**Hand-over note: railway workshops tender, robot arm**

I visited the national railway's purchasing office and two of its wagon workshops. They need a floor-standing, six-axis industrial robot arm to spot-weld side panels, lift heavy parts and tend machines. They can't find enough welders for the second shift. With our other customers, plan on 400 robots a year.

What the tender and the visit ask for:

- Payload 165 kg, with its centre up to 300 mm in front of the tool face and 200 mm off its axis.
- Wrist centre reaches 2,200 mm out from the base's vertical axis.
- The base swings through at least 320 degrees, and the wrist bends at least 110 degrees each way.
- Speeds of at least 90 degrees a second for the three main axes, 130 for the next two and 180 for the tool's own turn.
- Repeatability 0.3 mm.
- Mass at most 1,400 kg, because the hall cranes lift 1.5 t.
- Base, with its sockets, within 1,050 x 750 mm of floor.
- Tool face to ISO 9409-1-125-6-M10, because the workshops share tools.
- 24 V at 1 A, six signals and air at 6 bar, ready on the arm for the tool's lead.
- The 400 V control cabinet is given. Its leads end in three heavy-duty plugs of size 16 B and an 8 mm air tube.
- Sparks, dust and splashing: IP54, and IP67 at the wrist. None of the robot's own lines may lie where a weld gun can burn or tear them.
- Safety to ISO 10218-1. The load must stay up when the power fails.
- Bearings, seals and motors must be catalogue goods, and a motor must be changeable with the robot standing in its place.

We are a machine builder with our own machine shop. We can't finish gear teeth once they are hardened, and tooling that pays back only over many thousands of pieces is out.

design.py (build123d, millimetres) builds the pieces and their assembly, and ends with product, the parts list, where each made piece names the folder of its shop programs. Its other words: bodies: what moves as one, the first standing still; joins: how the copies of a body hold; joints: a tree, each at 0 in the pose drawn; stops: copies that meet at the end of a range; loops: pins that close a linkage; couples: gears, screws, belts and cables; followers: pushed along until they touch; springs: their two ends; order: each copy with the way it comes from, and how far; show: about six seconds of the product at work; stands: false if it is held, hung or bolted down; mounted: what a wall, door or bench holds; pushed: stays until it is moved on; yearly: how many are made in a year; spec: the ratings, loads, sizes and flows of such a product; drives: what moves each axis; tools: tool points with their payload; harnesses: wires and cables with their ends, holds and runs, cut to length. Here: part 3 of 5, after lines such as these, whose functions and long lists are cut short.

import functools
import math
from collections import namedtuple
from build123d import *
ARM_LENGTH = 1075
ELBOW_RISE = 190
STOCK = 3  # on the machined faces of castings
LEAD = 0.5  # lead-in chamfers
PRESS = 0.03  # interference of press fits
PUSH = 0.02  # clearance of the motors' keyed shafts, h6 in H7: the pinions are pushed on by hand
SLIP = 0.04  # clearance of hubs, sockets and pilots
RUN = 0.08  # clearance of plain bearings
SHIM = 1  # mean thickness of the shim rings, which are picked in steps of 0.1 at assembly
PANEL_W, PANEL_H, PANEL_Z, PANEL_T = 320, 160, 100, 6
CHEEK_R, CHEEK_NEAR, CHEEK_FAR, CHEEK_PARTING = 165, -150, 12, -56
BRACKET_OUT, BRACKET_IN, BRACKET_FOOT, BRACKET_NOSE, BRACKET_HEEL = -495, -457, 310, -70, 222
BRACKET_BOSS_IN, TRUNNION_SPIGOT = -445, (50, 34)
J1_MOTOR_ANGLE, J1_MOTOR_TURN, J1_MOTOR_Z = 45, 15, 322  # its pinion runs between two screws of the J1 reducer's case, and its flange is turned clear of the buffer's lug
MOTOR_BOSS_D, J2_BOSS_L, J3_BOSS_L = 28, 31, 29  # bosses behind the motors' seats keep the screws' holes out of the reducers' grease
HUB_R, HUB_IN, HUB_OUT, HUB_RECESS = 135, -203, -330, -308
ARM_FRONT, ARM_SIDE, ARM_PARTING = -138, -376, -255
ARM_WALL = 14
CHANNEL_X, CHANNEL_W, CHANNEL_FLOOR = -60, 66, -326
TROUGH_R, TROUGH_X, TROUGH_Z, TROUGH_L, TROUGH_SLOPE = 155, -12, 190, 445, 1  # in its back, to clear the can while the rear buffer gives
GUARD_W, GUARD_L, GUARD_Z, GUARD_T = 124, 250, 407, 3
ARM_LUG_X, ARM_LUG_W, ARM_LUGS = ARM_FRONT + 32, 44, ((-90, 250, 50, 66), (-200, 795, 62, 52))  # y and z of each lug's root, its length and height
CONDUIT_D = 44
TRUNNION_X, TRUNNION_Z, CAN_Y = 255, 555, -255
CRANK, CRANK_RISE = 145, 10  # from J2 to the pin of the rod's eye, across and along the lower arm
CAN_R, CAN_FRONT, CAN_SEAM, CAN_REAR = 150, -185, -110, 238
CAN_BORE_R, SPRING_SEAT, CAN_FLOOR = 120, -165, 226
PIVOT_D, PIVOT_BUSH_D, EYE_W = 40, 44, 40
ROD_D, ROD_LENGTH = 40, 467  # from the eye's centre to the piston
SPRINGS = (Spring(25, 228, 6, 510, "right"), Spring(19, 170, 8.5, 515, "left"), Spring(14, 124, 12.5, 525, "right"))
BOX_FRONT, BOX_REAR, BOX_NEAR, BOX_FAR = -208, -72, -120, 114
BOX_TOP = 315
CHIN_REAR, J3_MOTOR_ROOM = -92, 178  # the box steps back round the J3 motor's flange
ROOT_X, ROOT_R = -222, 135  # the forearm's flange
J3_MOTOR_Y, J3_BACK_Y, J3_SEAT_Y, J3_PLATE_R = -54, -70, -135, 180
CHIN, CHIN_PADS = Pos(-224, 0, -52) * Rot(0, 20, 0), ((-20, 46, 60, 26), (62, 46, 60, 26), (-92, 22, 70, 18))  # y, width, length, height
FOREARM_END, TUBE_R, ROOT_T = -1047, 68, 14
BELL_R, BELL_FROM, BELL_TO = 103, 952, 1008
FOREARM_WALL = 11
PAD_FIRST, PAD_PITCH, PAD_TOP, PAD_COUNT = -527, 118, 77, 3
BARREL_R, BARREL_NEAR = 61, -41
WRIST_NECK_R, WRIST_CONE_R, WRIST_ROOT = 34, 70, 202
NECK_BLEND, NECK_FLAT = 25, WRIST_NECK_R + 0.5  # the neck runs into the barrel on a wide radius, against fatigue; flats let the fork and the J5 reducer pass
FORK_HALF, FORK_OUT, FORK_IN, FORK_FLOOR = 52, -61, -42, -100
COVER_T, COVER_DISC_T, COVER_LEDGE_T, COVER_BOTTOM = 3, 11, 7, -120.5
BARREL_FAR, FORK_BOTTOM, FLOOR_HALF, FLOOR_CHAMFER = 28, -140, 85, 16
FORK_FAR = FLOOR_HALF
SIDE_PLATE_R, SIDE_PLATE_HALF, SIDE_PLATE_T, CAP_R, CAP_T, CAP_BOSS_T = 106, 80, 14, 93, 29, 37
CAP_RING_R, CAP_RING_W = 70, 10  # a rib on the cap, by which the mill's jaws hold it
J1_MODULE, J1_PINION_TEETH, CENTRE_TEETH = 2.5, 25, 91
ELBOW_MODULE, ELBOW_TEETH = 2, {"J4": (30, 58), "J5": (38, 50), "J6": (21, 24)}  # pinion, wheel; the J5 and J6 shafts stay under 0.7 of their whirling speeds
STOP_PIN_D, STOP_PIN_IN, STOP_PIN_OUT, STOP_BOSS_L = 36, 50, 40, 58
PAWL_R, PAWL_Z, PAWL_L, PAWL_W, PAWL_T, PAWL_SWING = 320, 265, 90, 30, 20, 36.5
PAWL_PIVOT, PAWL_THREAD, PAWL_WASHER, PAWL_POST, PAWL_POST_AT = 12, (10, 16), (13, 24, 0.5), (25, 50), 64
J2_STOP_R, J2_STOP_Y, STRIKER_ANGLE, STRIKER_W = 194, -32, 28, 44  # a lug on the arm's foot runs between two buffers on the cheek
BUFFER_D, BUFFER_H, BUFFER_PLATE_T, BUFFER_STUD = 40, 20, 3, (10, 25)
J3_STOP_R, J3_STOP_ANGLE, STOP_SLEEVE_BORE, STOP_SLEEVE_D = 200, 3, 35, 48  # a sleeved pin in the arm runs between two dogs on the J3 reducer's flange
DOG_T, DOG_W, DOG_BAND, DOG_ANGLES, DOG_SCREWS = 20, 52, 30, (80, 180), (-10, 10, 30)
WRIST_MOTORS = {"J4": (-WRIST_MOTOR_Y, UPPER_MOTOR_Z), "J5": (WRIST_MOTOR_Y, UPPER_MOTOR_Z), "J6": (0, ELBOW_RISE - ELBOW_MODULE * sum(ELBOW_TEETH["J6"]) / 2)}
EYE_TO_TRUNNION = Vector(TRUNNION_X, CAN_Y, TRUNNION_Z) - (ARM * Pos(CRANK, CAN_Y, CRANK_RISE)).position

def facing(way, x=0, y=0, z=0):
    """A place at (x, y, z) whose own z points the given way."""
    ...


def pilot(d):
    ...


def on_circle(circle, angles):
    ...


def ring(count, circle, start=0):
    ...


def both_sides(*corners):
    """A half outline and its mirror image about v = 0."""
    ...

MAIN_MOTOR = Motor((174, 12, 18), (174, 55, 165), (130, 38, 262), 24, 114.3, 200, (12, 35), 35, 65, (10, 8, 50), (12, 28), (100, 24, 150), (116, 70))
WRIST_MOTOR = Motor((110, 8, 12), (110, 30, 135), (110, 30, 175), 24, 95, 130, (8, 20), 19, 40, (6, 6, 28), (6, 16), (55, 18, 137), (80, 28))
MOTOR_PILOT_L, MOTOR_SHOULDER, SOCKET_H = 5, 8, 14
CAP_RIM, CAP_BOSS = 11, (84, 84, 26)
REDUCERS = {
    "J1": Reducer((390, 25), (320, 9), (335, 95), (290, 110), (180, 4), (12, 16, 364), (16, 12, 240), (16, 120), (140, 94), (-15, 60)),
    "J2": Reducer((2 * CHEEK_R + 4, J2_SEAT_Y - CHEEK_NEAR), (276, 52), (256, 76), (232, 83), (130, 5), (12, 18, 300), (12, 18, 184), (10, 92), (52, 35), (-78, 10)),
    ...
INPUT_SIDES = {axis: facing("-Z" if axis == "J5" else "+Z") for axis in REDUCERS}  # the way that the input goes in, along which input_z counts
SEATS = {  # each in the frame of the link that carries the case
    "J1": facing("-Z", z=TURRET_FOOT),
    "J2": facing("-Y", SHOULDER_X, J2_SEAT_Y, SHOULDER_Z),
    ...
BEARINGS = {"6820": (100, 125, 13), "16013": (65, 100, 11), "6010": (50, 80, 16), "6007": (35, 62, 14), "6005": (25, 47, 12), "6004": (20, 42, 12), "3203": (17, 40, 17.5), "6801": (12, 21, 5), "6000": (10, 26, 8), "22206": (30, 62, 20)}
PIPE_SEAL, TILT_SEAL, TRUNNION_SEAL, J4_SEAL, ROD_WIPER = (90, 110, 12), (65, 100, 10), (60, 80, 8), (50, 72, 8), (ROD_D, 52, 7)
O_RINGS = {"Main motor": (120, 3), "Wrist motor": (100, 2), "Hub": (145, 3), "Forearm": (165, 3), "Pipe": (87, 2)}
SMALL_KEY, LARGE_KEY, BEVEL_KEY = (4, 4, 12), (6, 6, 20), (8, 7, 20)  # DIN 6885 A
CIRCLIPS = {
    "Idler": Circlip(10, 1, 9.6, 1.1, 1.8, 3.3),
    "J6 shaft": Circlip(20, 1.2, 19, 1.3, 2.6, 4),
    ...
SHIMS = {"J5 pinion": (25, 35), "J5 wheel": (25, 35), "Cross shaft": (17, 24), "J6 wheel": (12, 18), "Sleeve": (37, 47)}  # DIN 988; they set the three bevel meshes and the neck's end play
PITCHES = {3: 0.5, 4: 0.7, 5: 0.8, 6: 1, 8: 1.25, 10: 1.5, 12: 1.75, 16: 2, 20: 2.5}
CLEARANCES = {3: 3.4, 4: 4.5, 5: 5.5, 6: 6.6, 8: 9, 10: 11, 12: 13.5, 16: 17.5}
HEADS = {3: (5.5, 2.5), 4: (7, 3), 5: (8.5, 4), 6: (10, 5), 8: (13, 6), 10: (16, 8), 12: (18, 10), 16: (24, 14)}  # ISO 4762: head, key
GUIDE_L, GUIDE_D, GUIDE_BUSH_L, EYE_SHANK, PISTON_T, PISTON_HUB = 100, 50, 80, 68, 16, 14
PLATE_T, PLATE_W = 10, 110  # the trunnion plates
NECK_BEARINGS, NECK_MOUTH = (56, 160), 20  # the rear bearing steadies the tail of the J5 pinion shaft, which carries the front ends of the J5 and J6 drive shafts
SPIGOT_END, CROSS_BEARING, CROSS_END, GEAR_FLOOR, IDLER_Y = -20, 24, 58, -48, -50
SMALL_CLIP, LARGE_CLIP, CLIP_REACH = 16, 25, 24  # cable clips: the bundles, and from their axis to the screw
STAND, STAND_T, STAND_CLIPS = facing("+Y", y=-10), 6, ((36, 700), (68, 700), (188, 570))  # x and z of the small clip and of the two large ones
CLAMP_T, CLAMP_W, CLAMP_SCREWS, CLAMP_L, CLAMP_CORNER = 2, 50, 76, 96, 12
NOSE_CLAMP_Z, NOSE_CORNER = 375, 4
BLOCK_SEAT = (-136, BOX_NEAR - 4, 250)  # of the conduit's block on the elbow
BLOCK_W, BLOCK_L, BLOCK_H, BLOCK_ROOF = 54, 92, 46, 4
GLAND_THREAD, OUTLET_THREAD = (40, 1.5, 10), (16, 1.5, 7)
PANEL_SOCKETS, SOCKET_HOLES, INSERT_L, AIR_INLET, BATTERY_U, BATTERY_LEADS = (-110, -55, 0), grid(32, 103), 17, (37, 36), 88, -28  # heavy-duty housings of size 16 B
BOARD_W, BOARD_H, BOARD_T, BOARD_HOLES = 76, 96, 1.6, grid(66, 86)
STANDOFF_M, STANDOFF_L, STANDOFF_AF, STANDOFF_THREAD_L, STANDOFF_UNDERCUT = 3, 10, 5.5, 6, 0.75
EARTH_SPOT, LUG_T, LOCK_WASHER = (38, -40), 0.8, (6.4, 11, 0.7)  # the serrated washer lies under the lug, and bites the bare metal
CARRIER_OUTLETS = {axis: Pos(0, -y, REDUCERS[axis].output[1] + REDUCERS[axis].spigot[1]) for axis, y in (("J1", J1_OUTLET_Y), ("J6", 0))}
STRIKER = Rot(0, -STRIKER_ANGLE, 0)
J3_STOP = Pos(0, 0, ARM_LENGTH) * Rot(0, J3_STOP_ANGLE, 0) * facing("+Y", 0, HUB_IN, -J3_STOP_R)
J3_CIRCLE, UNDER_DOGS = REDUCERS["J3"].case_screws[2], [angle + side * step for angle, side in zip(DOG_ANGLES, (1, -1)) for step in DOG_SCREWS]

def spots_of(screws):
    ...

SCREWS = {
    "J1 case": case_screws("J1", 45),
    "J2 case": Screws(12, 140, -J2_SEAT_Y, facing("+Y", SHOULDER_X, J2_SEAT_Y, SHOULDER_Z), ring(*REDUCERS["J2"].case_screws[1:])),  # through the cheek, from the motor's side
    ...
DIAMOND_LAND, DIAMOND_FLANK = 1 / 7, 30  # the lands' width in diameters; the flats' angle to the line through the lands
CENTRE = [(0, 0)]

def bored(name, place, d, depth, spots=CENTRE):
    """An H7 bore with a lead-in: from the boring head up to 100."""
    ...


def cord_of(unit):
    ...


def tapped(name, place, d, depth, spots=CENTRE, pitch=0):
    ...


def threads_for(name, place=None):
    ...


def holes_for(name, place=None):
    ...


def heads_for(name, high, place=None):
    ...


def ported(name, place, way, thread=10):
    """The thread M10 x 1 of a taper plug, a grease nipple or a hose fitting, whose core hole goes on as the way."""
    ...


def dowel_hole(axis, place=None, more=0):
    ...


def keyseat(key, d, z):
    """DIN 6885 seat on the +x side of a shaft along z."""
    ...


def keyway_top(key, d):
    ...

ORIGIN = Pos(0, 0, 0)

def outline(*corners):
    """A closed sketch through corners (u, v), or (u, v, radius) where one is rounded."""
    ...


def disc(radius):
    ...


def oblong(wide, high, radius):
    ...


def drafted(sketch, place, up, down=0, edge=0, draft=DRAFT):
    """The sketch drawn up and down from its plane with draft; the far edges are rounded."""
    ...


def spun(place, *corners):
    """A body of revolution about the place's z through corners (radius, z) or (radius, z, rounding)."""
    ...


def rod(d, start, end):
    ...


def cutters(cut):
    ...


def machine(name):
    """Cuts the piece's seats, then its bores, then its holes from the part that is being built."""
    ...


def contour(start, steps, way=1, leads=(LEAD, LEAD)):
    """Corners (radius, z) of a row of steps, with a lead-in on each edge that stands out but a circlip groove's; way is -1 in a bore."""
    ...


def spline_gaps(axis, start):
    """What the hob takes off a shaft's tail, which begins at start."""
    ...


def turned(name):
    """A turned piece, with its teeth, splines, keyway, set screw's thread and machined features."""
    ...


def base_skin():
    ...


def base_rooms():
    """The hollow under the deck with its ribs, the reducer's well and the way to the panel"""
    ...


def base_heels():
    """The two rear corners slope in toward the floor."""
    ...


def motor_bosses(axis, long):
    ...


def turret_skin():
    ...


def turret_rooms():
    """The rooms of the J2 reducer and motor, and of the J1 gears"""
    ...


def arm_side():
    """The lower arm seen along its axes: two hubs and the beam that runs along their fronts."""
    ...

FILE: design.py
@functools.cache
def arm_skin():
    parting, top = facing("-Y", y=ARM_PARTING), ARM_LENGTH + HUB_R + 20
    inner = HUB_IN + STOCK
    front = outline((HUB_OUT, -200), (HUB_OUT, 130, 100), (ARM_SIDE - 2, 275, 100), (ARM_SIDE - 2, 810, 60), (HUB_OUT, 935, 60), (HUB_OUT, top), (inner, top), (inner, 870, 60), (-168, 790, 60), (-164, 545, 200), (-56, 262, 100), (-56, -200))
    with BuildPart() as channel:
        add(drafted(oblong(CHANNEL_W, 560, 8), facing("+Y", CHANNEL_X, ARM_SIDE - 8, 390), 70, draft=2))
        extrude(facing("+X") * outline((CHANNEL_FLOOR, 100), (CHANNEL_FLOOR, 570, 100), (ARM_SIDE - 9, 660), (ARM_SIDE - 9, 100)), 200, both=True, mode=Mode.INTERSECT)
    with BuildPart() as skin:
        add(drafted(arm_side(), parting, 130, 210))
        extrude(facing("+X") * front, 200, both=True, mode=Mode.INTERSECT)
        walls = [f for f in skin.faces() if abs(f.normal_at().Y) < 0.1]
        fillet([e for e in skin.edges() if sum(e in f.edges() for f in walls) == 1], 14)
        add(drafted(oblong(STRIKER_W + 2, BUFFER_D, 4), STRIKER * facing("+Y", 0, J2_STOP_Y - 48, J2_STOP_R), 48 + BUFFER_D / 2, edge=3))  # the J2 striker
        # the beam's foot arches over the turret's cheek
        add(spun(facing("+Y"), (0, inner), (CHEEK_R + 7, inner, 12), (CHEEK_R + 11, -40), (0, -40)), mode=Mode.SUBTRACT)
        add(drafted(outline(*both_sides((80, 100), (CRANK + 42, 22, 38))), parting * Rot(0, 0, math.degrees(math.atan2(CRANK_RISE, CRANK))), ARM_PARTING - HUB_OUT - 4, inner - ARM_PARTING - 5, edge=5))  # lug for the balancer
        for z, floor in ((0, 290), (ARM_LENGTH, 312)):  # dishes in the hubs
            add(spun(facing("-Y", z=z), (0, floor), (58, floor, 12), (61, 340), (0, 340)), mode=Mode.SUBTRACT)
        for z in (0, ARM_LENGTH):  # troughs for the rings of screws
            add(spun(facing("-Y", z=z), (70, STOCK - HUB_RECESS, 3), (107, STOCK - HUB_RECESS, 3), (108, 340), (69, 340)), mode=Mode.SUBTRACT)
        for y, z, long, high in ARM_LUGS:  # two lugs on the inner side
            add(drafted(oblong(ARM_LUG_W, long, 6), facing("+Y", ARM_LUG_X, y, z), high, edge=4))
        add(channel.part, mode=Mode.SUBTRACT)  # the conduit's channel
    return skin.part


def clevis_room():
    return drafted(oblong(130, 250, 8), facing("-Y", CRANK + 27, CAN_Y), EYE_W / 2 - 2, EYE_W / 2 - 2, edge=7)


def can_trough(wall=0):
    r = TROUGH_R + wall
    return spun(Pos(TROUGH_X + TROUGH_R, CAN_Y, TROUGH_Z) * Rot(0, TROUGH_SLOPE, 0), (0, -wall), (r, -wall, 30 + wall), (r, TROUGH_L + wall, 30 + wall), (0, TROUGH_L + wall))


@functools.cache
def arm_rooms():
    """The hollow of the beam, the holes that its core is held through, the grease rooms in the hubs, the clevis and the can's trough"""
    w = ARM_WALL
    with BuildSketch() as side:
        add(outline((w - HUB_R, 0), (6 - w, 0), (6 - w, 300, 800), (30 - w, 640, 800), (30 - w, 800, 300), (120 - w, ARM_LENGTH), (w - HUB_R, ARM_LENGTH)))
        with Locations((0, 0), (0, ARM_LENGTH)):
            Circle(HUB_R - 11, mode=Mode.SUBTRACT)
        fillet([v for v in side.vertices() if abs(v.Y - ARM_LENGTH / 2) > ARM_LENGTH / 2 - HUB_R], 7)
    with BuildPart() as room:
        add(drafted(side.sketch, facing("-Y", y=ARM_PARTING), 130, 210))
        front = outline((CHANNEL_FLOOR + w, 0), (CHANNEL_FLOOR + w, 590, 40), (ARM_SIDE + 24, 660, 40), (ARM_SIDE + 24, 805, 40), (HUB_OUT + 18, 925, 40), (HUB_OUT + 18, ARM_LENGTH), (HUB_IN - w, ARM_LENGTH), (HUB_IN - w, 865, 60), (-168 - w, 785, 60), (-164 - w, 540, 200), (-56 - w, 258, 100), (-56 - w, 0))
        extrude(facing("+X") * front, 200, both=True, mode=Mode.INTERSECT)
        add(spun(facing("+Y"), (0, HUB_IN - w), (CHEEK_R + 27, HUB_IN - w, 28), (CHEEK_R + 31, -40), (0, -40)), mode=Mode.SUBTRACT)
        add(can_trough(w), mode=Mode.SUBTRACT)
        add(drafted(disc(32), J3_STOP, 0, STOP_BOSS_L, edge=6), mode=Mode.SUBTRACT)  # boss of the stop pin
        for z, floor in ((0, 279), (ARM_LENGTH, 296)):
            add(spun(facing("-Y", z=z), (0, 190), (62, 190), (62, 214), (80, 214, 6), (80, floor, 6), (0, floor)))
        add([clevis_room(), can_trough()])
        for z in (335, 480):
            add(drafted(oblong(46, 80, 20), facing("+Y", CHANNEL_X, CHANNEL_FLOOR - 30, z), 50))
        add(drafted(oblong(60, 90, 28), facing("+Y", CHANNEL_X, -200, 690), 75))
    return room.part


@functools.cache
def elbow_skin():
    middle, step, pad = facing("-Y"), J3_MOTOR_ROOM / 2 - STOCK, MAIN_MOTOR.flange[0]
    side = outline((BOX_REAR + STOCK + 2, BOX_TOP, 10), (BOX_FRONT, BOX_TOP, 10), (BOX_FRONT, 10, 60), (-248, -98, 16), (-150, -122, 40), (CHIN_REAR, -122, 12), (CHIN_REAR, step, 8), (BOX_REAR + STOCK + 2, step, 10))
    with BuildSketch() as plate:
        Circle(J3_PLATE_R)
        add(outline((-150, 0), (56, 0), (56, 183, 8), (-150, 183, 8)))
    with BuildPart() as skin:
        add(drafted(side, middle, -BOX_NEAR, BOX_FAR, edge=7))
        add(drafted(plate.sketch, facing("-Y", y=J3_BACK_Y), J3_BACK_Y - J3_SEAT_Y + STOCK))
        add(drafted(oblong(pad + 20, pad, 20), facing("+Y", -10, J3_BACK_Y), J3_MOTOR_Y - J3_BACK_Y + STOCK))  # pad of the J3 motor
        add(spun(facing("-X", z=ELBOW_RISE), (0, 170), (BOX_FAR - 6, 170), (ROOT_R + 1, -BOX_FRONT - 6, 8), (ROOT_R, STOCK - ROOT_X), (0, STOCK - ROOT_X)))
        add(spun(facing("-Y"), (0, 81), (132, 81, 6), (135, 150), (0, 150)), mode=Mode.SUBTRACT)  # room of the J3 reducer
        add(motor_bosses("J3", J3_BOSS_L + STOCK))
        for x in (-188, -96):  # equipment lugs
            add(drafted(oblong(34, 34, 6), facing("+Y", x, BOX_FAR - 20, BOX_TOP - 24), 50 + STOCK))
        add(drafted(oblong(92, 108, 8), facing("-Y", BLOCK_SEAT[0], BOX_NEAR + 10, BLOCK_SEAT[2]), 14 + STOCK))  # pad of the conduit's block
        for y, wide, long, high in CHIN_PADS:  # two pads and a rib on the chin
            add(drafted(oblong(wide, long, 8), CHIN * facing("-X", y=y), high, edge=4))
    return skin.part


@functools.cache
def elbow_rooms():
    """The gear room with its four mouths, and the hollow of the chin"""
    with BuildPart() as room:
        with BuildSketch(Plane(facing("-X", BOX_REAR - 18, 0, ELBOW_RISE))) as gears:
            Circle(72)
            with Locations(*[(y, ELBOW_RISE - z) for y, z in WRIST_MOTORS.values()]):
                Circle(44)
            fillet([v for v in gears.vertices() if abs(math.hypot(v.X, v.Y) - 72) < 0.01 and abs(v.Y) > 0.01], 15)
        extrude(amount=98)
        extrude(facing("-X", BOX_FRONT + 30, 0, ELBOW_RISE) * disc(70), 90)
        for y, z in WRIST_MOTORS.values():
            extrude(facing("+X", BOX_REAR - 24, y, z) * disc(42), 50)
        extrude(facing("-X", BOX_REAR - 22, -68, ELBOW_RISE - 8) * disc(24), 90)
        extrude(facing("-Y", y=J3_MOTOR_Y + 10) * disc(50), 50)  # way of the J3 motor's shaft
        add(spun(facing("-Y"), (148, -J3_BACK_Y - 1), (150, 94, 6), (166, 94, 6), (168, -J3_BACK_Y - 1)))  # trough in the back of the J3 plate
        add(drafted(oblong(136, 156, 16), facing("-X", BOX_REAR + 10, 27, -20), 126, edge=10))
        add(drafted(outline((-189, -80, 10), (-136, -80, 10), (-158, 0, 100), (-140, 75, 100), (-103, 116, 7), (-189, 116, 10)), facing("-Y", y=-72), 20, 22, edge=6))
        for x, y, wide, deep, top in ((-164, -46, 46, 40, 56), (-146, 74, 80, 40, 118)):
            add(drafted(oblong(wide, deep, 10), Pos(x, y, -80), top + 80, edge=6, draft=0.5))
    return room.part


FOREARM_ROWS = ((108, 238), (103, 280), (83, 355), (72, 440), (TUBE_R, 540))  # radius, distance from J3


def forearm_body(wall):
    """The trumpet, the tube and the bell; with a wall, the room inside them."""
    rows = [(r - wall, max(z, 242) if wall else z) for r, z in FOREARM_ROWS]
    with BuildPart() as body:
        with BuildSketch(Plane.XZ):
            with BuildLine():
                Spline(*rows, tangents=((-0.08, 1), (0, 1)))
                FilletPolyline(rows[-1], (TUBE_R - wall, BELL_FROM), (TUBE_R - wall + 3 if wall else BELL_R, BELL_TO), (TUBE_R - wall + 3 if wall else BELL_R, STOCK - FOREARM_END + wall), radius=24)
                Polyline((TUBE_R - wall + 3 if wall else BELL_R, STOCK - FOREARM_END + wall), (0, STOCK - FOREARM_END + wall), (0, rows[0][1]), rows[0])
            make_face()
        revolve()
    return facing("-X") * body.part


@functools.cache
def forearm_skin():
    with BuildPart() as skin:
        add(forearm_body(0))
        add(spun(facing("-X"), (0, -ROOT_X - 8 - STOCK), (78, -ROOT_X - 8 - STOCK), (78, -ROOT_X - STOCK), (ROOT_R, -ROOT_X - STOCK), (ROOT_R, ROOT_T - ROOT_X + 1, 3), (0, ROOT_T - ROOT_X + 14)))
        add(spun(facing("-X"), (0, ROOT_T - ROOT_X), (120, ROOT_T - ROOT_X + 1), (107.5, ROOT_T - ROOT_X + 6, 14), (104, 262), (0, 262)))  # the trumpet's blend into the flange
        for k in range(PAD_COUNT):
            add(drafted(oblong(36, 74, 5), Pos(PAD_FIRST - k * PAD_PITCH, 0, 50), PAD_TOP - 50, edge=2))  # equipment pads
    return skin.part


@functools.cache
def forearm_rooms():
    with BuildPart() as room:
        add(forearm_body(FOREARM_WALL))
        extrude(facing("-X", ROOT_X + 70) * disc(33), 130)
        bore, deep = REDUCERS["J4"].pilot[0] / 2 - STOCK, REDUCERS["J4"].pilot[1] + 2 - STOCK
        add(spun(SEATS["J4"], (0, -deep), (bore, -deep, 3), (bore, 10), (0, 10)))  # room of the J4 reducer
    return room.part


@functools.cache
def wrist_rooms():
    """The barrel's gear room and the hollow of the neck"""
    step = WRIST_ROOT - NECK_MOUTH + 4
    with BuildPart() as room:
        add(spun(facing("+Y"), (0, -60), (45, -60), (45, -2, 3), (35, -2), (35, 60), (0, 60)))
        add(spun(facing("+X"), (0, 0), (18, 0), (18, step), (29, step), (29, WRIST_ROOT + 20), (0, WRIST_ROOT + 20)))
    return room.part


@functools.cache
def wrist_skin():
    with BuildPart() as skin:
        Cylinder(BARREL_R, 2 * BARREL_R, rotation=(90, 0, 180))
        add(spun(facing("+X"), (0, 20), (WRIST_NECK_R, 20), (WRIST_NECK_R, 140, 30), (WRIST_CONE_R, 180, 8), (WRIST_CONE_R, WRIST_ROOT + STOCK), (0, WRIST_ROOT + STOCK)))
        fillet(skin.edges().filter_by(GeomType.BSPLINE), NECK_BLEND)
        for out, y in (("-Y", BARREL_NEAR - STOCK), ("+Y", BARREL_FAR + STOCK)):
            extrude(facing(out, y=y) * disc(BARREL_R + 5), BARREL_R, mode=Mode.SUBTRACT)
            add(spun(facing(out), (BARREL_R + 0.5, NECK_FLAT, 5), (BARREL_R + NECK_BLEND, NECK_FLAT), (BARREL_R + NECK_BLEND, BARREL_R), (BARREL_R + 0.5, BARREL_R)), mode=Mode.SUBTRACT)
    return skin.part


def fork_side(bottom, radius=BARREL_R, half=FORK_HALF):
    with BuildSketch() as side:
        Circle(radius)
        add(outline((-half, 0), (-half, bottom, 4), (half, bottom, 4), (half, 0)))
        fillet([v for v in side.vertices() if -radius < v.Y < -1], 40)
    return side.sketch


@functools.cache
def tilt_skin():
    """The near cheek with its spigot, the floor that carries the J6 reducer with its ledge, and the hump over the last bevel pair."""
    back, bottom = FORK_OUT - STOCK, FORK_BOTTOM - 6
    start, wide = facing("-Y", y=back), FORK_FAR + STOCK - back
    floor = [(FLOOR_HALF, bottom, 4), (FLOOR_HALF, FORK_FLOOR - FLOOR_CHAMFER, 8), (FLOOR_HALF - FLOOR_CHAMFER, FORK_FLOOR, 8), (28, FORK_FLOOR, 8), (28, -64, 16)]  # the chamfers pass the neck at the ends of J5's range
    with BuildPart() as skin:
        add(drafted(fork_side(FORK_BOTTOM), start, 0, FORK_IN + STOCK - back))
        add(drafted(disc(TILT_SEAL[0] / 2 + 4), start, 0, SPIGOT_END + STOCK - back))
        add(drafted(outline(*floor, *((-u, *rest) for u, *rest in reversed(floor))), start, 0, wide))
        add(drafted(outline((-FLOOR_HALF, bottom, 4), (FLOOR_HALF, bottom, 4), (FLOOR_HALF, COVER_BOTTOM + 2), (-FLOOR_HALF, COVER_BOTTOM + 2)), start, FLOOR_HALF + back))
    return skin.part


@functools.cache
def side_plate_skin():
    """The fork's far cheek, with a cap over the J5 reducer's rear."""
    bore, deep = REDUCERS["J5"].pilot[0] / 2 - STOCK, REDUCERS["J5"].pilot[1] + 1 - STOCK
    with BuildPart() as skin:
        add(drafted(fork_side(FORK_BOTTOM, SIDE_PLATE_R, SIDE_PLATE_HALF), Pos(0, 0, -STOCK) * Rot(0, 0, 180), SIDE_PLATE_T + STOCK, edge=2))
        add(spun(ORIGIN, (0, 0), (CAP_R + 1, 0), (CAP_R, CAP_T, 3), (13, CAP_T), (12, CAP_BOSS_T, 2), (0, CAP_BOSS_T)))
        add(spun(ORIGIN, (CAP_RING_R - CAP_RING_W, CAP_T), (CAP_RING_R, CAP_T), (CAP_RING_R - 0.2, CAP_BOSS_T, 1), (CAP_RING_R - CAP_RING_W + 1, CAP_BOSS_T, 2)))
        add(spun(ORIGIN, (0, -STOCK), (bore, -STOCK), (bore - 1, deep, 3), (0, deep)), mode=Mode.SUBTRACT)
    return skin.part


@functools.cache
def can_rooms():
    """The springs' room"""
    return spun(facing("+X"), (0, CAN_SEAM - 150), (CAN_BORE_R - 2, CAN_SEAM - 145), (CAN_BORE_R - 2, CAN_FLOOR, 4), (0, CAN_FLOOR + 4))


@functools.cache
def can_skin():
    with BuildPart() as skin:
        add(spun(facing("+X"), (0, CAN_SEAM - STOCK), (CAN_R, CAN_SEAM - STOCK), (CAN_R, CAN_REAR, 26), (0, CAN_REAR + 6)))
        add(drafted(oblong(118, 2 * (CAN_R + STOCK + 2), 6), Pos(), 57, 57))
    return skin.part


@functools.cache
def head_skin():
    with BuildPart() as skin:
        add(spun(facing("+X"), (0, CAN_FRONT), (CAN_R + 1, CAN_FRONT, 8), (CAN_R + 3, CAN_SEAM + STOCK), (0, CAN_SEAM + STOCK)))
        add(drafted(oblong(2 * CAN_R + 10, 2 * CAN_R + 10, 40), facing("-X", CAN_SEAM + STOCK), 80, draft=17), mode=Mode.INTERSECT)
        add(spun(facing("+X"), (0, SPRING_SEAT + STOCK), (CAN_BORE_R - 1, SPRING_SEAT + STOCK, 3), (CAN_BORE_R + 1, CAN_SEAM + 5), (0, CAN_SEAM + 5)), mode=Mode.SUBTRACT)
        add(spun(facing("+X"), (0, SPRING_SEAT), (36, SPRING_SEAT), (34, CAN_FRONT + GUIDE_L + STOCK), (0, CAN_FRONT + GUIDE_L + STOCK)))  # the rod's guide
    return skin.part


@functools.cache
def bracket_skin():
    half = (BRACKET_IN - BRACKET_OUT) / 2
    middle = BRACKET_OUT + half
    side = outline((BRACKET_NOSE, BRACKET_FOOT - STOCK - 2), (BRACKET_HEEL, BRACKET_FOOT - STOCK - 2), (BRACKET_HEEL, 410, 120), (TRUNNION_X + 30, TRUNNION_Z - 18), (TRUNNION_X - 18, TRUNNION_Z + 32), (BRACKET_NOSE, 420, 12))
    with BuildPart() as skin:
        add(drafted(side, facing("-Y", y=middle), half, half, edge=4))
        add(drafted(disc(42), facing("-Y", TRUNNION_X, middle, TRUNNION_Z), half + 2 + STOCK, BRACKET_BOSS_IN + STOCK - middle, edge=4))
        add(drafted(outline((BRACKET_NOSE + 14, 424, 4), (BRACKET_NOSE + 21, 412, 4), (TRUNNION_X - 17, TRUNNION_Z + 13, 4), (TRUNNION_X - 24, TRUNNION_Z + 25, 4)), facing("-Y", y=middle), half + 3, edge=2))  # rim along the sloping edge
    return skin.part


# ======================================================================== Made pieces


def make_base():
    with BuildPart() as base:
        add(base_skin())
        add(base_rooms(), mode=Mode.SUBTRACT)
        add(base_heels(), mode=Mode.SUBTRACT)
        machine("Base")
    return base.part


def make_turret():
    with BuildPart() as turret:
        add(turret_skin())
        add(turret_rooms(), mode=Mode.SUBTRACT)
        machine("Turret")
    return turret.part


def make_balancer_bracket():
    with BuildPart() as bracket:
        add(bracket_skin())
        machine("Balancer bracket")
    return bracket.part


def make_lower_arm():
    with BuildPart() as arm:
        add(arm_skin())
        add(arm_rooms(), mode=Mode.SUBTRACT)
        machine("Lower arm")
    return arm.part


def make_balancer_can():
    with BuildPart() as can:
        add(can_skin())
        add(can_rooms(), mode=Mode.SUBTRACT)
        machine("Balancer can")
    return can.part


def make_balancer_head():
    with BuildPart() as head:
        add(head_skin())
        machine("Balancer head")
    return head.part


def make_elbow_housing():
    with BuildPart() as elbow:
        add(elbow_skin())
        add(elbow_rooms(), mode=Mode.SUBTRACT)
        machine("Elbow housing")
    return elbow.part


def make_forearm():
    with BuildPart() as forearm:
        add(forearm_skin())
        add(forearm_rooms(), mode=Mode.SUBTRACT)
        machine("Forearm")
    return forearm.part


def make_wrist_body():
    with BuildPart() as wrist:
        add(wrist_skin())
        add(wrist_rooms(), mode=Mode.SUBTRACT)
        machine("Wrist body")
    return wrist.part


def make_tilt_housing():
    with BuildPart() as tilt:
        add(tilt_skin())
        machine("Tilt housing")
    return tilt.part


def make_side_plate():
    """Takes the turn of the J5 reducer's case to the tilt housing."""
    with BuildPart() as plate:
        add(side_plate_skin())
        machine("Side plate")
    return plate.part


SPOKES, SPOKE_DEPTH, COVER_EDGE = 8, 3, 3


def cover_ledge():
    return outline((-FORK_HALF, FORK_FLOOR - 3), (-FORK_HALF, COVER_BOTTOM, 4), (FORK_HALF, COVER_BOTTOM, 4), (FORK_HALF, FORK_FLOOR - 3))


def cover_panels():
    """The sunk panels between the disc's hub, spokes and rim."""
    with BuildSketch() as panels:
        Circle(BARREL_R - 9)
        Circle(19, mode=Mode.SUBTRACT)
        with PolarLocations(0, SPOKES // 2, angular_range=180):
            Rectangle(2 * BARREL_R, 6, mode=Mode.SUBTRACT)
        fillet(panels.vertices(), 3.5)
    return panels.sketch


def make_gear_cover():
    with BuildPart() as cover:
        extrude(fork_side(COVER_BOTTOM), COVER_T)
        add(spun(ORIGIN, (0, 0), (BARREL_R, 0), (BARREL_R, COVER_DISC_T, COVER_EDGE), (0, COVER_DISC_T)))
        extrude(cover_ledge(), COVER_LEDGE_T)
        extrude(Pos(0, 0, COVER_DISC_T - SPOKE_DEPTH) * cover_panels(), SPOKE_DEPTH, mode=Mode.SUBTRACT)
        machine("Gear cover")
    return cover.part


def block_outlines():
    return oblong(80, 100, 5), oblong(BLOCK_W, BLOCK_L, 5)


def make_conduit_block():
    """Ends the conduit on the elbow. The motors' lines pass out of its rear uncut; the tool's signals and air end in its underside."""
    foot, body = block_outlines()
    with BuildPart() as block:
        extrude(foot, SCREWS["Block"].grip)
        extrude(body, BLOCK_H)
        machine("Conduit block")
    return block.part


def eye_outline():
    with BuildSketch() as eye:
        Circle(36)
        Rectangle(EYE_SHANK, 48, align=(Align.MIN, Align.CENTER))
        fillet([v for v in eye.vertices() if 0 < v.X < 36], 20)
    return eye.sketch


def make_rod_eye():
    with BuildPart() as eye:
        extrude(eye_outline(), EYE_W / 2, both=True)
        machine("Rod eye")
    return eye.part


def plate_outline(wide, high, radius, holes, windows=()):
    """A flat blank; holes are (diameter, spots), windows (wide, high, spots)."""
    with BuildSketch() as blank:
        RectangleRounded(wide, high, radius)
        for d, spots in holes:
            with Locations(*spots):
                Circle(d / 2, mode=Mode.SUBTRACT)
        for window_wide, window_high, spots in windows:
            with Locations(*spots):
                RectangleRounded(window_wide, window_high, 3, mode=Mode.SUBTRACT)
    return blank.sketch


def guard_outline():
    return plate_outline(GUARD_W, GUARD_L, 8, [(CLEARANCES[8], SCREWS["Guard"].spots)])


def trunnion_plate_outline():
    return plate_outline(PLATE_W, PLATE_W, 6, [(CLEARANCES[10], SCREWS["Outer plate"].spots), (TRUNNION_SEAL[1] - 2, CENTRE)])


def panel_outline():
    return plate_outline(PANEL_W, PANEL_H, 8, [(12, [(BATTERY_U + BATTERY_LEADS, 0)]), (CLEARANCES[6], SCREWS["Panel"].spots)], [(35, 82, [(u, 0) for u in PANEL_SOCKETS])])


PANEL_THREADS = [(6, PITCHES[6], [EARTH_SPOT]), (4, PITCHES[4], [*SCREWS["Socket"].spots, *SCREWS["Battery"].spots]), (3, PITCHES[3], [(BATTERY_U + u, v) for u, v in BOARD_HOLES]), (*OUTLET_THREAD[:2], [AIR_INLET])]


def pawl_outline():
    with BuildSketch() as pawl:
        SlotCenterPoint((PAWL_L / 2, 0), (0, 0), PAWL_W)
    return pawl.sketch


def dog_outline():
    """A band under three of the reducer's screws, and an ear that stands out into the pin's way."""
    edge = (J3_CIRCLE + DOG_BAND) / 2
    with BuildSketch() as dog:
        with BuildLine(mode=Mode.PRIVATE) as band:
            ThreePointArc(*on_circle(J3_CIRCLE, DOG_SCREWS))
        SlotArc(band.edge(), DOG_BAND)
        add(outline(*both_sides((J3_CIRCLE / 2 - 5, DOG_W / 2), (J3_STOP_R + 4, DOG_W / 2, 4))))
        fillet([v for v in dog.vertices() if abs(math.hypot(v.X, v.Y) - edge) < 0.01 and abs(abs(v.Y) - DOG_W / 2) < 0.01], 3)
    return dog.sketch


def stand_outline():
    """Seen from the motors' side, with v downward."""
    left, right, top, low = STAND_CLIPS[0][0] - CLIP_REACH - 12, STAND_CLIPS[2][0] + 10, STAND_CLIPS[0][1] + 12, STAND_CLIPS[2][1] - 12
    return outline((left, -top, 6), (104, -top, 10), (104, -low - 46, 30), (right, -low - 30, 10), (right, -low, 6), (24, -low, 6), (24, 50 - top, 10), (left, 26 - top, 10))


def make_stop_pawl():
    with BuildPart() as pawl:
        extrude(pawl_outline(), PAWL_T)
        machine("Stop pawl")
    return pawl.part


def make_stop_dog():
    with BuildPart() as dog:
        extrude(dog_outline(), DOG_T)
        machine("Stop dog")
    return dog.part


def make_cable_stand():
    """Holds both harnesses high over the pipe, so that J1 twists a long upright stretch of them"""
    with BuildPart() as stand:
        extrude(stand_outline(), STAND_T)
        machine("Cable stand")
    return stand.part


def make_cable_guard():
    with BuildPart() as guard:
        extrude(guard_outline(), GUARD_T)
    return guard.part


def make_trunnion_plate():
    with BuildPart() as plate:
        extrude(trunnion_plate_outline(), PLATE_T)
        machine("Trunnion plate")
    return plate.part


def make_connector_panel():
    with BuildPart() as panel:
        extrude(panel_outline(), PANEL_T)
        for d, pitch, spots in PANEL_THREADS:
            with Locations(*spots):
                Hole(d / 2)
    return panel.part


# The middle lines of the bent straps: (x, z, inside radius).
STRAP_X, STRAP_TOP = (CONDUIT_D + CLAMP_T) / 2, CONDUIT_D + CLAMP_T / 2
CLAMP_LINE = [(-CLAMP_L / 2, CLAMP_T / 2, 0), (-STRAP_X, CLAMP_T / 2, 2), (-STRAP_X, STRAP_TOP, 16), (STRAP_X, STRAP_TOP, 16), (STRAP_X, CLAMP_T / 2, 2), (CLAMP_L / 2, CLAMP_T / 2, 0)]
NOSE_LINE, NOSE_W = [(28, CLAMP_T / 2, 0), (-STRAP_TOP, CLAMP_T / 2, 16), (-STRAP_TOP, -STRAP_TOP, 16), (-2, -STRAP_TOP, 0)], 56


def strap(line, wide, corner, screws):
    with BuildPart() as bent:
        with BuildSketch(Plane.XZ):
            with BuildLine() as middle:
                Polyline(*[p[:2] for p in line])
                for x, z, radius in line[1:-1]:
                    fillet(middle.vertices().sort_by_distance((x, z, 0))[0], radius + CLAMP_T / 2)
            trace(line_width=CLAMP_T)
        extrude(amount=wide / 2, both=True)
        fillet(bent.edges().group_by(SortBy.LENGTH)[0], corner)
        with Locations(*screws.spots):
            Cylinder(CLEARANCES[screws.size] / 2, 4 * CLAMP_T, mode=Mode.SUBTRACT)
    return bent.part


def make_conduit_clamp():
    return strap(CLAMP_LINE, CLAMP_W, CLAMP_CORNER, SCREWS["Upper clamp"])


def make_nose_clamp():
    return strap(NOSE_LINE, NOSE_W, NOSE_CORNER, SCREWS["Nose clamp"])


def make_encoder_board():
    """Joins the six encoder lines to the cabinet's socket and feeds them from the battery"""
    with BuildPart() as board:
        Box(BOARD_W, BOARD_H, BOARD_T, align=(Align.CENTER, Align.CENTER, Align.MIN))
        with Locations(*BOARD_HOLES):
            Hole(1.6)
    return board.part


SPRING_FITTED = round(ROD_LENGTH - EYE_TO_TRUNNION.length - SPRING_SEAT, 2)


def sleeve(bore, outside, length):
    with BuildPart() as tube:
        with BuildSketch():
            Circle(outside / 2)
            Circle(bore / 2, mode=Mode.SUBTRACT)
        extrude(amount=length)
    return tube.part


def coil_spring(spring):
    return sleeve(spring.outside - 2 * spring.wire, spring.outside, SPRING_FITTED)


def make_outer_spring():
    return coil_spring(SPRINGS[0])


def make_middle_spring():
    return coil_spring(SPRINGS[1])


def make_inner_spring():
    return coil_spring(SPRINGS[2])


def make_cable_pipe():
    return turned("Cable pipe")


def make_centre_gear():
    return turned("Centre gear")


def make_j1_pinion():
    return turned("J1 pinion")


def make_j4_pinion():
    return turned("J4 pinion")


def make_j5_pinion():
    return turned("J5 pinion")


def make_j6_pinion():
    return turned("J6 pinion")


def make_j4_wheel():
    return turned("J4 wheel")


def make_j5_wheel():
    return turned("J5 wheel")


def make_j6_wheel():
    return turned("J6 wheel")


def make_j4_drive_shaft():
    return turned("J4 drive shaft")


def make_j5_drive_shaft():
    return turned("J5 drive shaft")


def make_j6_drive_shaft():
    return turned("J6 drive shaft")


def make_j6_wrist_shaft():
    return turned("J6 wrist shaft")


def make_j5_pinion_shaft():
    return turned("J5 pinion shaft")


def make_j5_bevel_wheel():
    return turned("J5 bevel wheel")


def make_j6_mitre_pinion():
    return turned("J6 mitre pinion")


def make_cross_shaft():
    return turned("Cross shaft")


def make_j6_mitre_wheel():
    return turned("J6 mitre wheel")


def make_wrist_spur_gear():
    return turned("Wrist spur gear")


def make_idler_gear():
    return turned("Idler gear")


def make_stop_pin():
    return turned("Stop pin")


def make_idler_pin():
    return turned("Idler pin")


def make_bearing_spacer():
    return turned("Bearing spacer")


def make_bearing_sleeve():
    return turned("Bearing sleeve")


def make_tool_flange():
    return turned("Tool flange")


def make_eye_pin():
    return turned("Eye pin")


def make_outer_trunnion():
    return turned("Outer trunnion")


def make_inner_trunnion():
    return turned("Inner trunnion")


def make_balancer_rod():
    return turned("Balancer rod")


def make_piston():
    return turned("Piston")


def make_wiper_ring():
    return turned("Wiper ring")


def make_pipe_liner():
    return turned("Pipe liner")


def make_seal_carrier():
    return turned("Seal carrier")


def make_outer_spacer():
    return turned("Outer spacer")


def make_inner_nose_spacer():
    return turned("Inner nose spacer")


def make_outer_nose_spacer():
    return turned("Outer nose spacer")


def make_large_end_washer():
    return turned("Large end washer")


def make_small_end_washer():
    return turned("Small end washer")


# ======================================================================== Bought pieces


def octagon(across, corner):
    with BuildSketch() as sketch:
        Rectangle(across, across)
        chamfer(sketch.vertices(), corner)
    return sketch.sketch

def motor_sockets(motor):
    """The mouths of the power and encoder sockets, with their diameters."""
    if motor is MAIN_MOTOR:
        return [(facing("+X", motor.tail[0] / 2 + SOCKET_H, y, motor.tail[2] - back), d) for y, back, d in ((-12, 80, 23), (16, 24, 12))]
    return [(Pos(x, y, motor.tail[2] + motor.cap), d) for x, y, d in ((-10, -36, 17), (34, -12, 12))]


def motor_key_z(motor):
    return 2 + motor.key[2] / 2 - motor.shaft_l


def make_motor_stator(motor):
    length, (core_d, core_from, core_to), (brake_d, brake_l) = motor.tail[2], motor.core, motor.brake
    with BuildPart() as stator:
        for across, corner, end in (motor.flange, motor.frame, motor.tail):
            extrude(octagon(across, corner), end)
        with Locations(*ring(4, motor.holes, 45)):
            Hole(CLEARANCES[motor.screw[0]] / 2)
        add(rod(pilot(motor.pilot), -MOTOR_PILOT_L, 0))
        if motor is MAIN_MOTOR:
            add([mouth * rod(d, -SOCKET_H, 0) for mouth, d in motor_sockets(motor)])
        for d, start, end in ((motor.shaft + 6 + SLIP, -MOTOR_PILOT_L, length), (core_d + 1, core_from, core_to), (brake_d, length - brake_l - 12, length - 10)):
            add(rod(d, start, end), mode=Mode.SUBTRACT)
    return stator.part


def centre_thread(motor):
    return tapped("centre hole DIN 332 D", facing("-Z", z=-motor.shaft_l), *motor.centre_thread)


def make_motor_rotor(motor):
    length, (core_d, core_from, core_to) = motor.tail[2], motor.core
    steps = [(motor.shaft - PUSH, -MOTOR_SHOULDER), (motor.shaft + 6, core_from + 0.1), (core_d, core_to - 0.1), (motor.shaft + 6, length - 1), (8, length + 8)]
    with BuildPart() as rotor:
        add(spun(ORIGIN, (0, -motor.shaft_l), *contour(-motor.shaft_l, steps), (0, steps[-1][1])))
        seat = keyseat(motor.key, motor.shaft, motor_key_z(motor))
        add([*cutters(seat), *cutters(centre_thread(motor))], mode=Mode.SUBTRACT)
    return rotor.part


def make_motor_brake(motor):
    with BuildPart() as brake:
        add(Pos(0, 0, motor.tail[2] - motor.brake[1] - 10) * sleeve(motor.shaft + 6.2, *motor.brake))
    return brake.part


def make_motor_encoder(motor):
    with BuildPart() as encoder:
        add(Pos(0, 0, motor.tail[2]) * sleeve(8.2, 44, motor.cap - 6))
    return encoder.part


def make_motor_cap(motor):
    across, corner, length = motor.tail
    with BuildPart() as cap:
        extrude(Pos(0, 0, length) * octagon(across - 2, corner), CAP_RIM, taper=8)
        add(drafted(oblong(*CAP_BOSS), Pos(0, 0, length), motor.cap - 2, edge=3, draft=6))
        if motor is WRIST_MOTOR:
            add([mouth * rod(d, -SOCKET_H, 0) for mouth, d in motor_sockets(motor)])
        add(rod(45, length, length + motor.cap - 4), mode=Mode.SUBTRACT)
    return cap.part


def reducer_race(unit):
    return unit.output[0] + 4, 2, unit.body[1] * 0.7


def o_ring_of(unit):
    """Cord, and the radius and height of its middle."""
    cord = cord_of(unit)
    return cord, unit.pilot[0] / 2 - 0.3 * cord, -5


CASE_THREADS = {axis: [threads_for(f"{axis} case", facing("-Z"))] for axis in ("J2", "J5")}  # the other cases are bolted through


def make_reducer_case(axis):
    unit = REDUCERS[axis]
    (race_d, race_from, race_to), (cord, middle, z) = reducer_race(unit), o_ring_of(unit)
    with BuildPart() as case:
        add(spun(ORIGIN, *contour(-unit.pilot[1], [(pilot(unit.pilot[0]), 0), unit.body]), ((unit.output[0] + RUN) / 2, unit.body[1]), ((unit.output[0] + RUN) / 2, -unit.pilot[1])))
        add(sleeve(unit.output[0] + 1, *unit.flange))
        fillet(case.edges().filter_by(GeomType.CIRCLE).group_by(SortBy.RADIUS)[-1], {"J2": 4, "J4": 2.5}.get(axis, LEAD))
        add(rod(race_d + RUN, race_from - SLIP, race_to + SLIP), mode=Mode.SUBTRACT)
        add(Pos(0, 0, z - 0.65 * cord) * sleeve(2 * middle - cord, unit.pilot[0] + 1, 1.3 * cord), mode=Mode.SUBTRACT)
        if axis == "J2":  # the hollow inside the cheek's rim
            add(Pos(0, 0, unit.flange[1] - 8) * sleeve(unit.body[0], unit.case_screws[2] - 18, 8), mode=Mode.SUBTRACT)
        for cut in CASE_THREADS.get(axis, [holes_for(f"{axis} case", ORIGIN)._replace(spots=spots_of(unit.case_screws))]):
            add(cutters(cut), mode=Mode.SUBTRACT)
    return case.part


def make_reducer_o_ring(axis):
    cord, middle, z = o_ring_of(REDUCERS[axis])
    with BuildPart() as o_ring:
        with Locations((0, 0, z)):
            Torus(middle, cord / 2)
    return o_ring.part


def carrier_cuts(axis):
    """The carriers of J4 and J5 are bolted through from behind; the others are tapped."""
    unit, name = REDUCERS[axis], f"{axis} output"
    face, behind = Pos(0, 0, unit.output[1]), facing("-Z", z=unit.output[1])
    cuts = [holes_for(name, behind), heads_for(name, 19, behind)] if axis in ("J4", "J5") else [threads_for(name, face)]
    if axis == "J1":
        cuts.append(threads_for("Pipe", face * Pos(0, 0, unit.spigot[1])))
    if axis in CARRIER_OUTLETS:
        cuts.append(ported("grease outlet", CARRIER_OUTLETS[axis], unit.output[1] + unit.spigot[1] - unit.input_z[1] + 1))
    return [*cuts, dowel_hole(axis, face, 1)]


INPUT_THREADS = threads_for("Centre gear", facing("-Z", z=REDUCERS["J1"].input_z[0]))
INPUT_KEYS = {"J2": MAIN_MOTOR.key, "J3": MAIN_MOTOR.key, "J5": BEVEL_KEY, "J6": SMALL_KEY}


def make_reducer_carrier(axis):
    unit = REDUCERS[axis]
    end, bore = unit.output[1] + unit.spigot[1], {"J1": PIPE_SEAL[0] + 0.1, "J4": 36}.get(axis, 0)
    with BuildPart() as carrier:
        add(spun(ORIGIN, *contour(-unit.pilot[1], [unit.output, (pilot(unit.spigot[0]), end)]), (bore / 2, end), (bore / 2, -unit.pilot[1])))
        add(Pos(0, 0, reducer_race(unit)[1]) * sleeve(unit.output[0] - 1, reducer_race(unit)[0], reducer_race(unit)[2] - reducer_race(unit)[1]))
        add(INPUT_SIDES[axis] * rod(unit.input[0] + SLIP, unit.input_z[0], unit.input_z[1] + SLIP), mode=Mode.SUBTRACT)
        add(INPUT_SIDES[axis] * rod(unit.input[0] + 4 + RUN, unit.input_z[1] - 6 - SLIP, unit.input_z[1] + SLIP), mode=Mode.SUBTRACT)
        if axis == "J1":  # the ramp for the pipe's O-ring
            add(cutters(bored("pipe", Pos(0, 0, end), bore, 3)._replace(ramp=2)), mode=Mode.SUBTRACT)
        for cut in carrier_cuts(axis):
            add(cutters(cut), mode=Mode.SUBTRACT)
    return carrier.part


def make_reducer_input(axis):
    (d, bore), (start, end) = REDUCERS[axis].input, REDUCERS[axis].input_z
    with BuildPart() as shaft:
        add(spun(ORIGIN, *contour(start, [(pilot(d), end - 6), (d + 4, end)]), *reversed(contour(start, [(bore, end)], -1))))
        if axis in INPUT_KEYS:
            Box(keyway_top(INPUT_KEYS[axis], bore), INPUT_KEYS[axis][0], 300, align=(Align.MIN, Align.CENTER, Align.CENTER), mode=Mode.SUBTRACT)
        else:
            add(cutters(INPUT_THREADS) if axis == "J1" else spline_gaps(axis, start), mode=Mode.SUBTRACT)
    return shaft.part


@functools.cache
def make_inner_ring(number):
    bore, outside, wide = BEARINGS[number]
    return sleeve(bore, bore + 0.32 * (outside - bore), wide)


@functools.cache
def make_outer_ring(number):
    """With the balls or rollers and the rubbing seals, which stand back from the faces."""
    bore, outside, wide = BEARINGS[number]
    with BuildPart() as outer:
        add(sleeve(outside - 0.3 * (outside - bore), outside, wide))
        add(Pos(0, 0, 0.3) * sleeve(bore + 0.32 * (outside - bore) + RUN, outside - 1, wide - 0.6))
    return outer.part


def make_lip_seal(shaft, outside, wide):
    r, rim = shaft / 2, outside / 2
    with BuildPart() as seal:
        add(spun(ORIGIN, (r + 1, 0), (rim, 0), (rim, wide), (rim - 2, wide), (rim - 2, 2), (r + 3, 2), (r + 3, wide - 1), (r, wide - 1), (r, wide - 3)))
    return seal.part


def make_o_ring(name):
    bore, cord = O_RINGS[name]
    with BuildPart() as o_ring:
        Torus((bore + cord) / 2, cord / 2)
    return o_ring.part


@functools.cache
def make_shim(name):
    return sleeve(*SHIMS[name], SHIM)


@functools.cache
def make_circlip(name):
    clip = CIRCLIPS[name]
    r, side = clip.groove / 2, 1 if clip.groove < clip.seat else -1
    floor, edge = disc(r), Pos(-0.2 * side * clip.back, 0) * disc(r + 0.8 * side * clip.back)
    reach, across = r + side * clip.lug / 2, 0.9 * clip.lug
    with BuildPart() as circlip:
        with BuildSketch():
            add(edge - floor if side > 0 else floor - edge)
            with Locations(*both_sides((math.sqrt(reach**2 - across**2), across))):
                Circle(0.48 * clip.lug)
                Circle(0.2 * clip.lug, mode=Mode.SUBTRACT)
            Rectangle(clip.groove, clip.lug, align=(Align.MIN, Align.CENTER), mode=Mode.SUBTRACT)
        extrude(amount=clip.thick)
    return circlip.part


@functools.cache
def make_key(key):
    with BuildPart() as bar:
        with BuildSketch():
            SlotOverall(key[2], key[0])
        extrude(amount=key[1])
        chamfer(bar.faces().sort_by(Axis.Z)[0].edges() + bar.faces().sort_by(Axis.Z)[-1].edges(), 0.3)
    return bar.part


def make_dowel(d, length):
    with BuildPart() as dowel:
        add(spun(ORIGIN, (0, 0), *contour(0, [(d, length)]), (0, length)))
    return dowel.part


def make_diamond_pin(d, shank, head):
    """The round shank is pressed in, under z = 0; the head is relieved toward +x and -x."""
    land, slope = DIAMOND_LAND * d / 2, math.tan(math.radians(DIAMOND_FLANK))
    apex = math.sqrt((pilot(d) / 2) ** 2 - land**2) + land / slope
    with BuildPart() as pin:
        add(spun(ORIGIN, (0, -shank), *contour(-shank, [(d + PRESS, 0), (pilot(d), head)], leads=(LEAD, 2 * LEAD)), (0, head)))
        with BuildSketch():
            Circle(d)
            add(outline((apex * slope, 0), (0, apex), (-apex * slope, 0), (0, -apex)), mode=Mode.SUBTRACT)
        extrude(amount=head, mode=Mode.SUBTRACT)
    return pin.part


def socket_head(start, steps, key, depth):
    with BuildPart() as screw:
        add(spun(ORIGIN, (0, start), *contour(start, steps), (0, steps[-1][1])))
        with BuildSketch(Plane.XY.offset(steps[-1][1])):
            RegularPolygon(key / 2, 6, major_radius=False)
        extrude(amount=-depth, mode=Mode.SUBTRACT)
    return screw.part


@functools.cache
def make_screw(size, length):
    return socket_head(-length, [(size, 0), (HEADS[size][0], size)], HEADS[size][1], 0.55 * size)


def make_pawl_screw():
    d, long = PAWL_THREAD
    return socket_head(-long, [(d, -3), (d - 2, 0), (PAWL_PIVOT, PAWL_T), (18, PAWL_T + 8)], 6, 5)


def make_buffer_plate():
    d, long = BUFFER_STUD
    with BuildPart() as plate:
        add(spun(ORIGIN, (0, -long), *contour(-long, [(d, 0), (BUFFER_D, BUFFER_PLATE_T)]), (0, BUFFER_PLATE_T)))
    return plate.part


def make_buffer_pad():
    with BuildPart() as pad:
        add(spun(ORIGIN, (0, BUFFER_PLATE_T), (BUFFER_D / 2 - LEAD, BUFFER_PLATE_T), (BUFFER_D / 2 - LEAD, BUFFER_H, 3), (0, BUFFER_H)))
    return pad.part


def make_set_screw():
    return socket_head(-8, [(6, 0)], 3, 3)


def make_screw_plug():
    return socket_head(-8, [(10, 0), (14, 3)], 5, 5)


def make_taper_plug():
    return socket_head(-8, [(10, 0)], 5, 4)


def hexagon_fitting(across, high, bore, *corners):
    """A turned body with a hexagon that stands on z = 0."""
    with BuildPart() as fitting:
        with BuildSketch():
            RegularPolygon(across / 2, 6, major_radius=False, rotation=30)
        extrude(amount=high)
        if corners:
            add(spun(ORIGIN, (0, corners[0][1]), *corners, (0, corners[-1][1])))
        Hole(bore / 2)
    return fitting.part


def make_grease_nipple():
    return hexagon_fitting(11, 3, 2, (5, -5.5), (5, 3), (2.4, 4.5), (2.4, 6.5), (3.25, 8, 1), (2.2, 10.5))


HOSE_FITTING_H = 18


def make_hose_fitting():
    return hexagon_fitting(14, 5, 6, (5, -7), (5, 0), (6.9, 0), (6.9, HOSE_FITTING_H))


def make_air_union():
    r, long = OUTLET_THREAD[0] / 2, OUTLET_THREAD[2]
    return hexagon_fitting(19, 5, 8, (r, -long), (r, 5), (7, 5), (7, 26))


def make_tool_socket():
    r, long = OUTLET_THREAD[0] / 2, OUTLET_THREAD[2]
    with BuildPart() as socket:
        add(spun(ORIGIN, (0, -long), (r, -long), (r, 0), (10, 0), (10, 4), (7.5, 4), (7.5, 13), (6, 13), (6, 4), (4.2, 4), (4.2, 12), (0, 12)))
    return socket.part


def make_standoff():
    standing, hanging = (Align.CENTER, Align.CENTER, Align.MIN), (Align.CENTER, Align.CENTER, Align.MAX)
    with BuildPart() as standoff:
        Cylinder(0.59 * STANDOFF_AF, STANDOFF_L, align=standing)
        chamfer(standoff.edges().filter_by(GeomType.CIRCLE), 0.08 * STANDOFF_AF)
        with BuildSketch():
            RegularPolygon(STANDOFF_AF / 2, 6, major_radius=False, rotation=30)
        extrude(amount=STANDOFF_L, mode=Mode.INTERSECT)
        with Locations((0, 0, STANDOFF_L)):
            Cylinder(STANDOFF_M / 2, STANDOFF_THREAD_L, align=hanging, mode=Mode.SUBTRACT)
        Cylinder(STANDOFF_M / 2 - 0.65 * PITCHES[STANDOFF_M], STANDOFF_UNDERCUT, align=hanging)
        with Locations((0, 0, -STANDOFF_UNDERCUT)):
            Cylinder(STANDOFF_M / 2, STANDOFF_THREAD_L - STANDOFF_UNDERCUT, align=hanging)
        chamfer(standoff.edges().group_by(Axis.Z)[0], 0.6 * PITCHES[STANDOFF_M])
    return standoff.part


def clip_axis(bundle):
    return facing("+Y", z=bundle / 2 + 2.5)


def make_cable_clip(bundle):
    with BuildPart() as clip:
        Box(CLIP_REACH + 8, 15, 2, align=(Align.MIN, Align.CENTER, Align.MIN))
        add(clip_axis(bundle) * Pos(0, 0, -7.5) * sleeve(bundle, bundle + 4.8, 15))
        with Locations((CLIP_REACH, 0)):
            Hole(3.2)
    return clip.part


def make_panel_socket():
    with BuildPart() as socket:
        extrude(oblong(44, 113, 4), 5)
        with Locations(*SOCKET_HOLES):
            Hole(CLEARANCES[4] / 2)
        extrude(oblong(43, 93, 4), 28)
        extrude(oblong(34, 78, 3), -INSERT_L)
        extrude(Pos(0, 0, 16) * oblong(36, 86, 2), 12, mode=Mode.SUBTRACT)
    return socket.part


def make_battery_box():
    with BuildPart() as box:
        extrude(oblong(72, 112, 5), 5)
        with Locations((0, 50), (0, -50)):
            Hole(CLEARANCES[4] / 2)
        extrude(oblong(72, 86, 5), 24)
        add(Pos(BATTERY_LEADS, 0, 0) * rod(11, -PANEL_T, 0))
    return box.part


GLAND_L, GLAND_NUT_T = 40, 5


def make_conduit_gland():
    (d, pitch, long), r = GLAND_THREAD, CONDUIT_D / 2
    with BuildPart() as gland:
        add(spun(ORIGIN, (17, -long), (d / 2, -long), (d / 2, 0), (r + 2.5, 0), (r + 2.5, GLAND_L), (r, GLAND_L), (r, 4), (17, 4)))
    return gland.part


def make_gland_nut():
    return hexagon_fitting(46, GLAND_NUT_T, GLAND_THREAD[0])


# ======================================================================== Assembly

AXES = ("J1", "J2", "J3", "J4", "J5", "J6")


def meshed(line, phase, teeth, other):
    """Where a tooth of a wheel points that lies along the line from a wheel with a tooth at phase."""
    return line + 180 + 180 / other - (phase - line) * teeth / other


def rotor_phase(axis):
    if axis in WRIST_MOTORS:
        y, z = WRIST_MOTORS[axis]
        return meshed(math.degrees(math.atan2(z - ELBOW_RISE, y)), 0, *reversed(ELBOW_TEETH[axis]))
    return meshed(J1_MOTOR_ANGLE, 0, CENTRE_TEETH, J1_PINION_TEETH) - J1_MOTOR_ANGLE - J1_MOTOR_TURN if axis == "J1" else 0
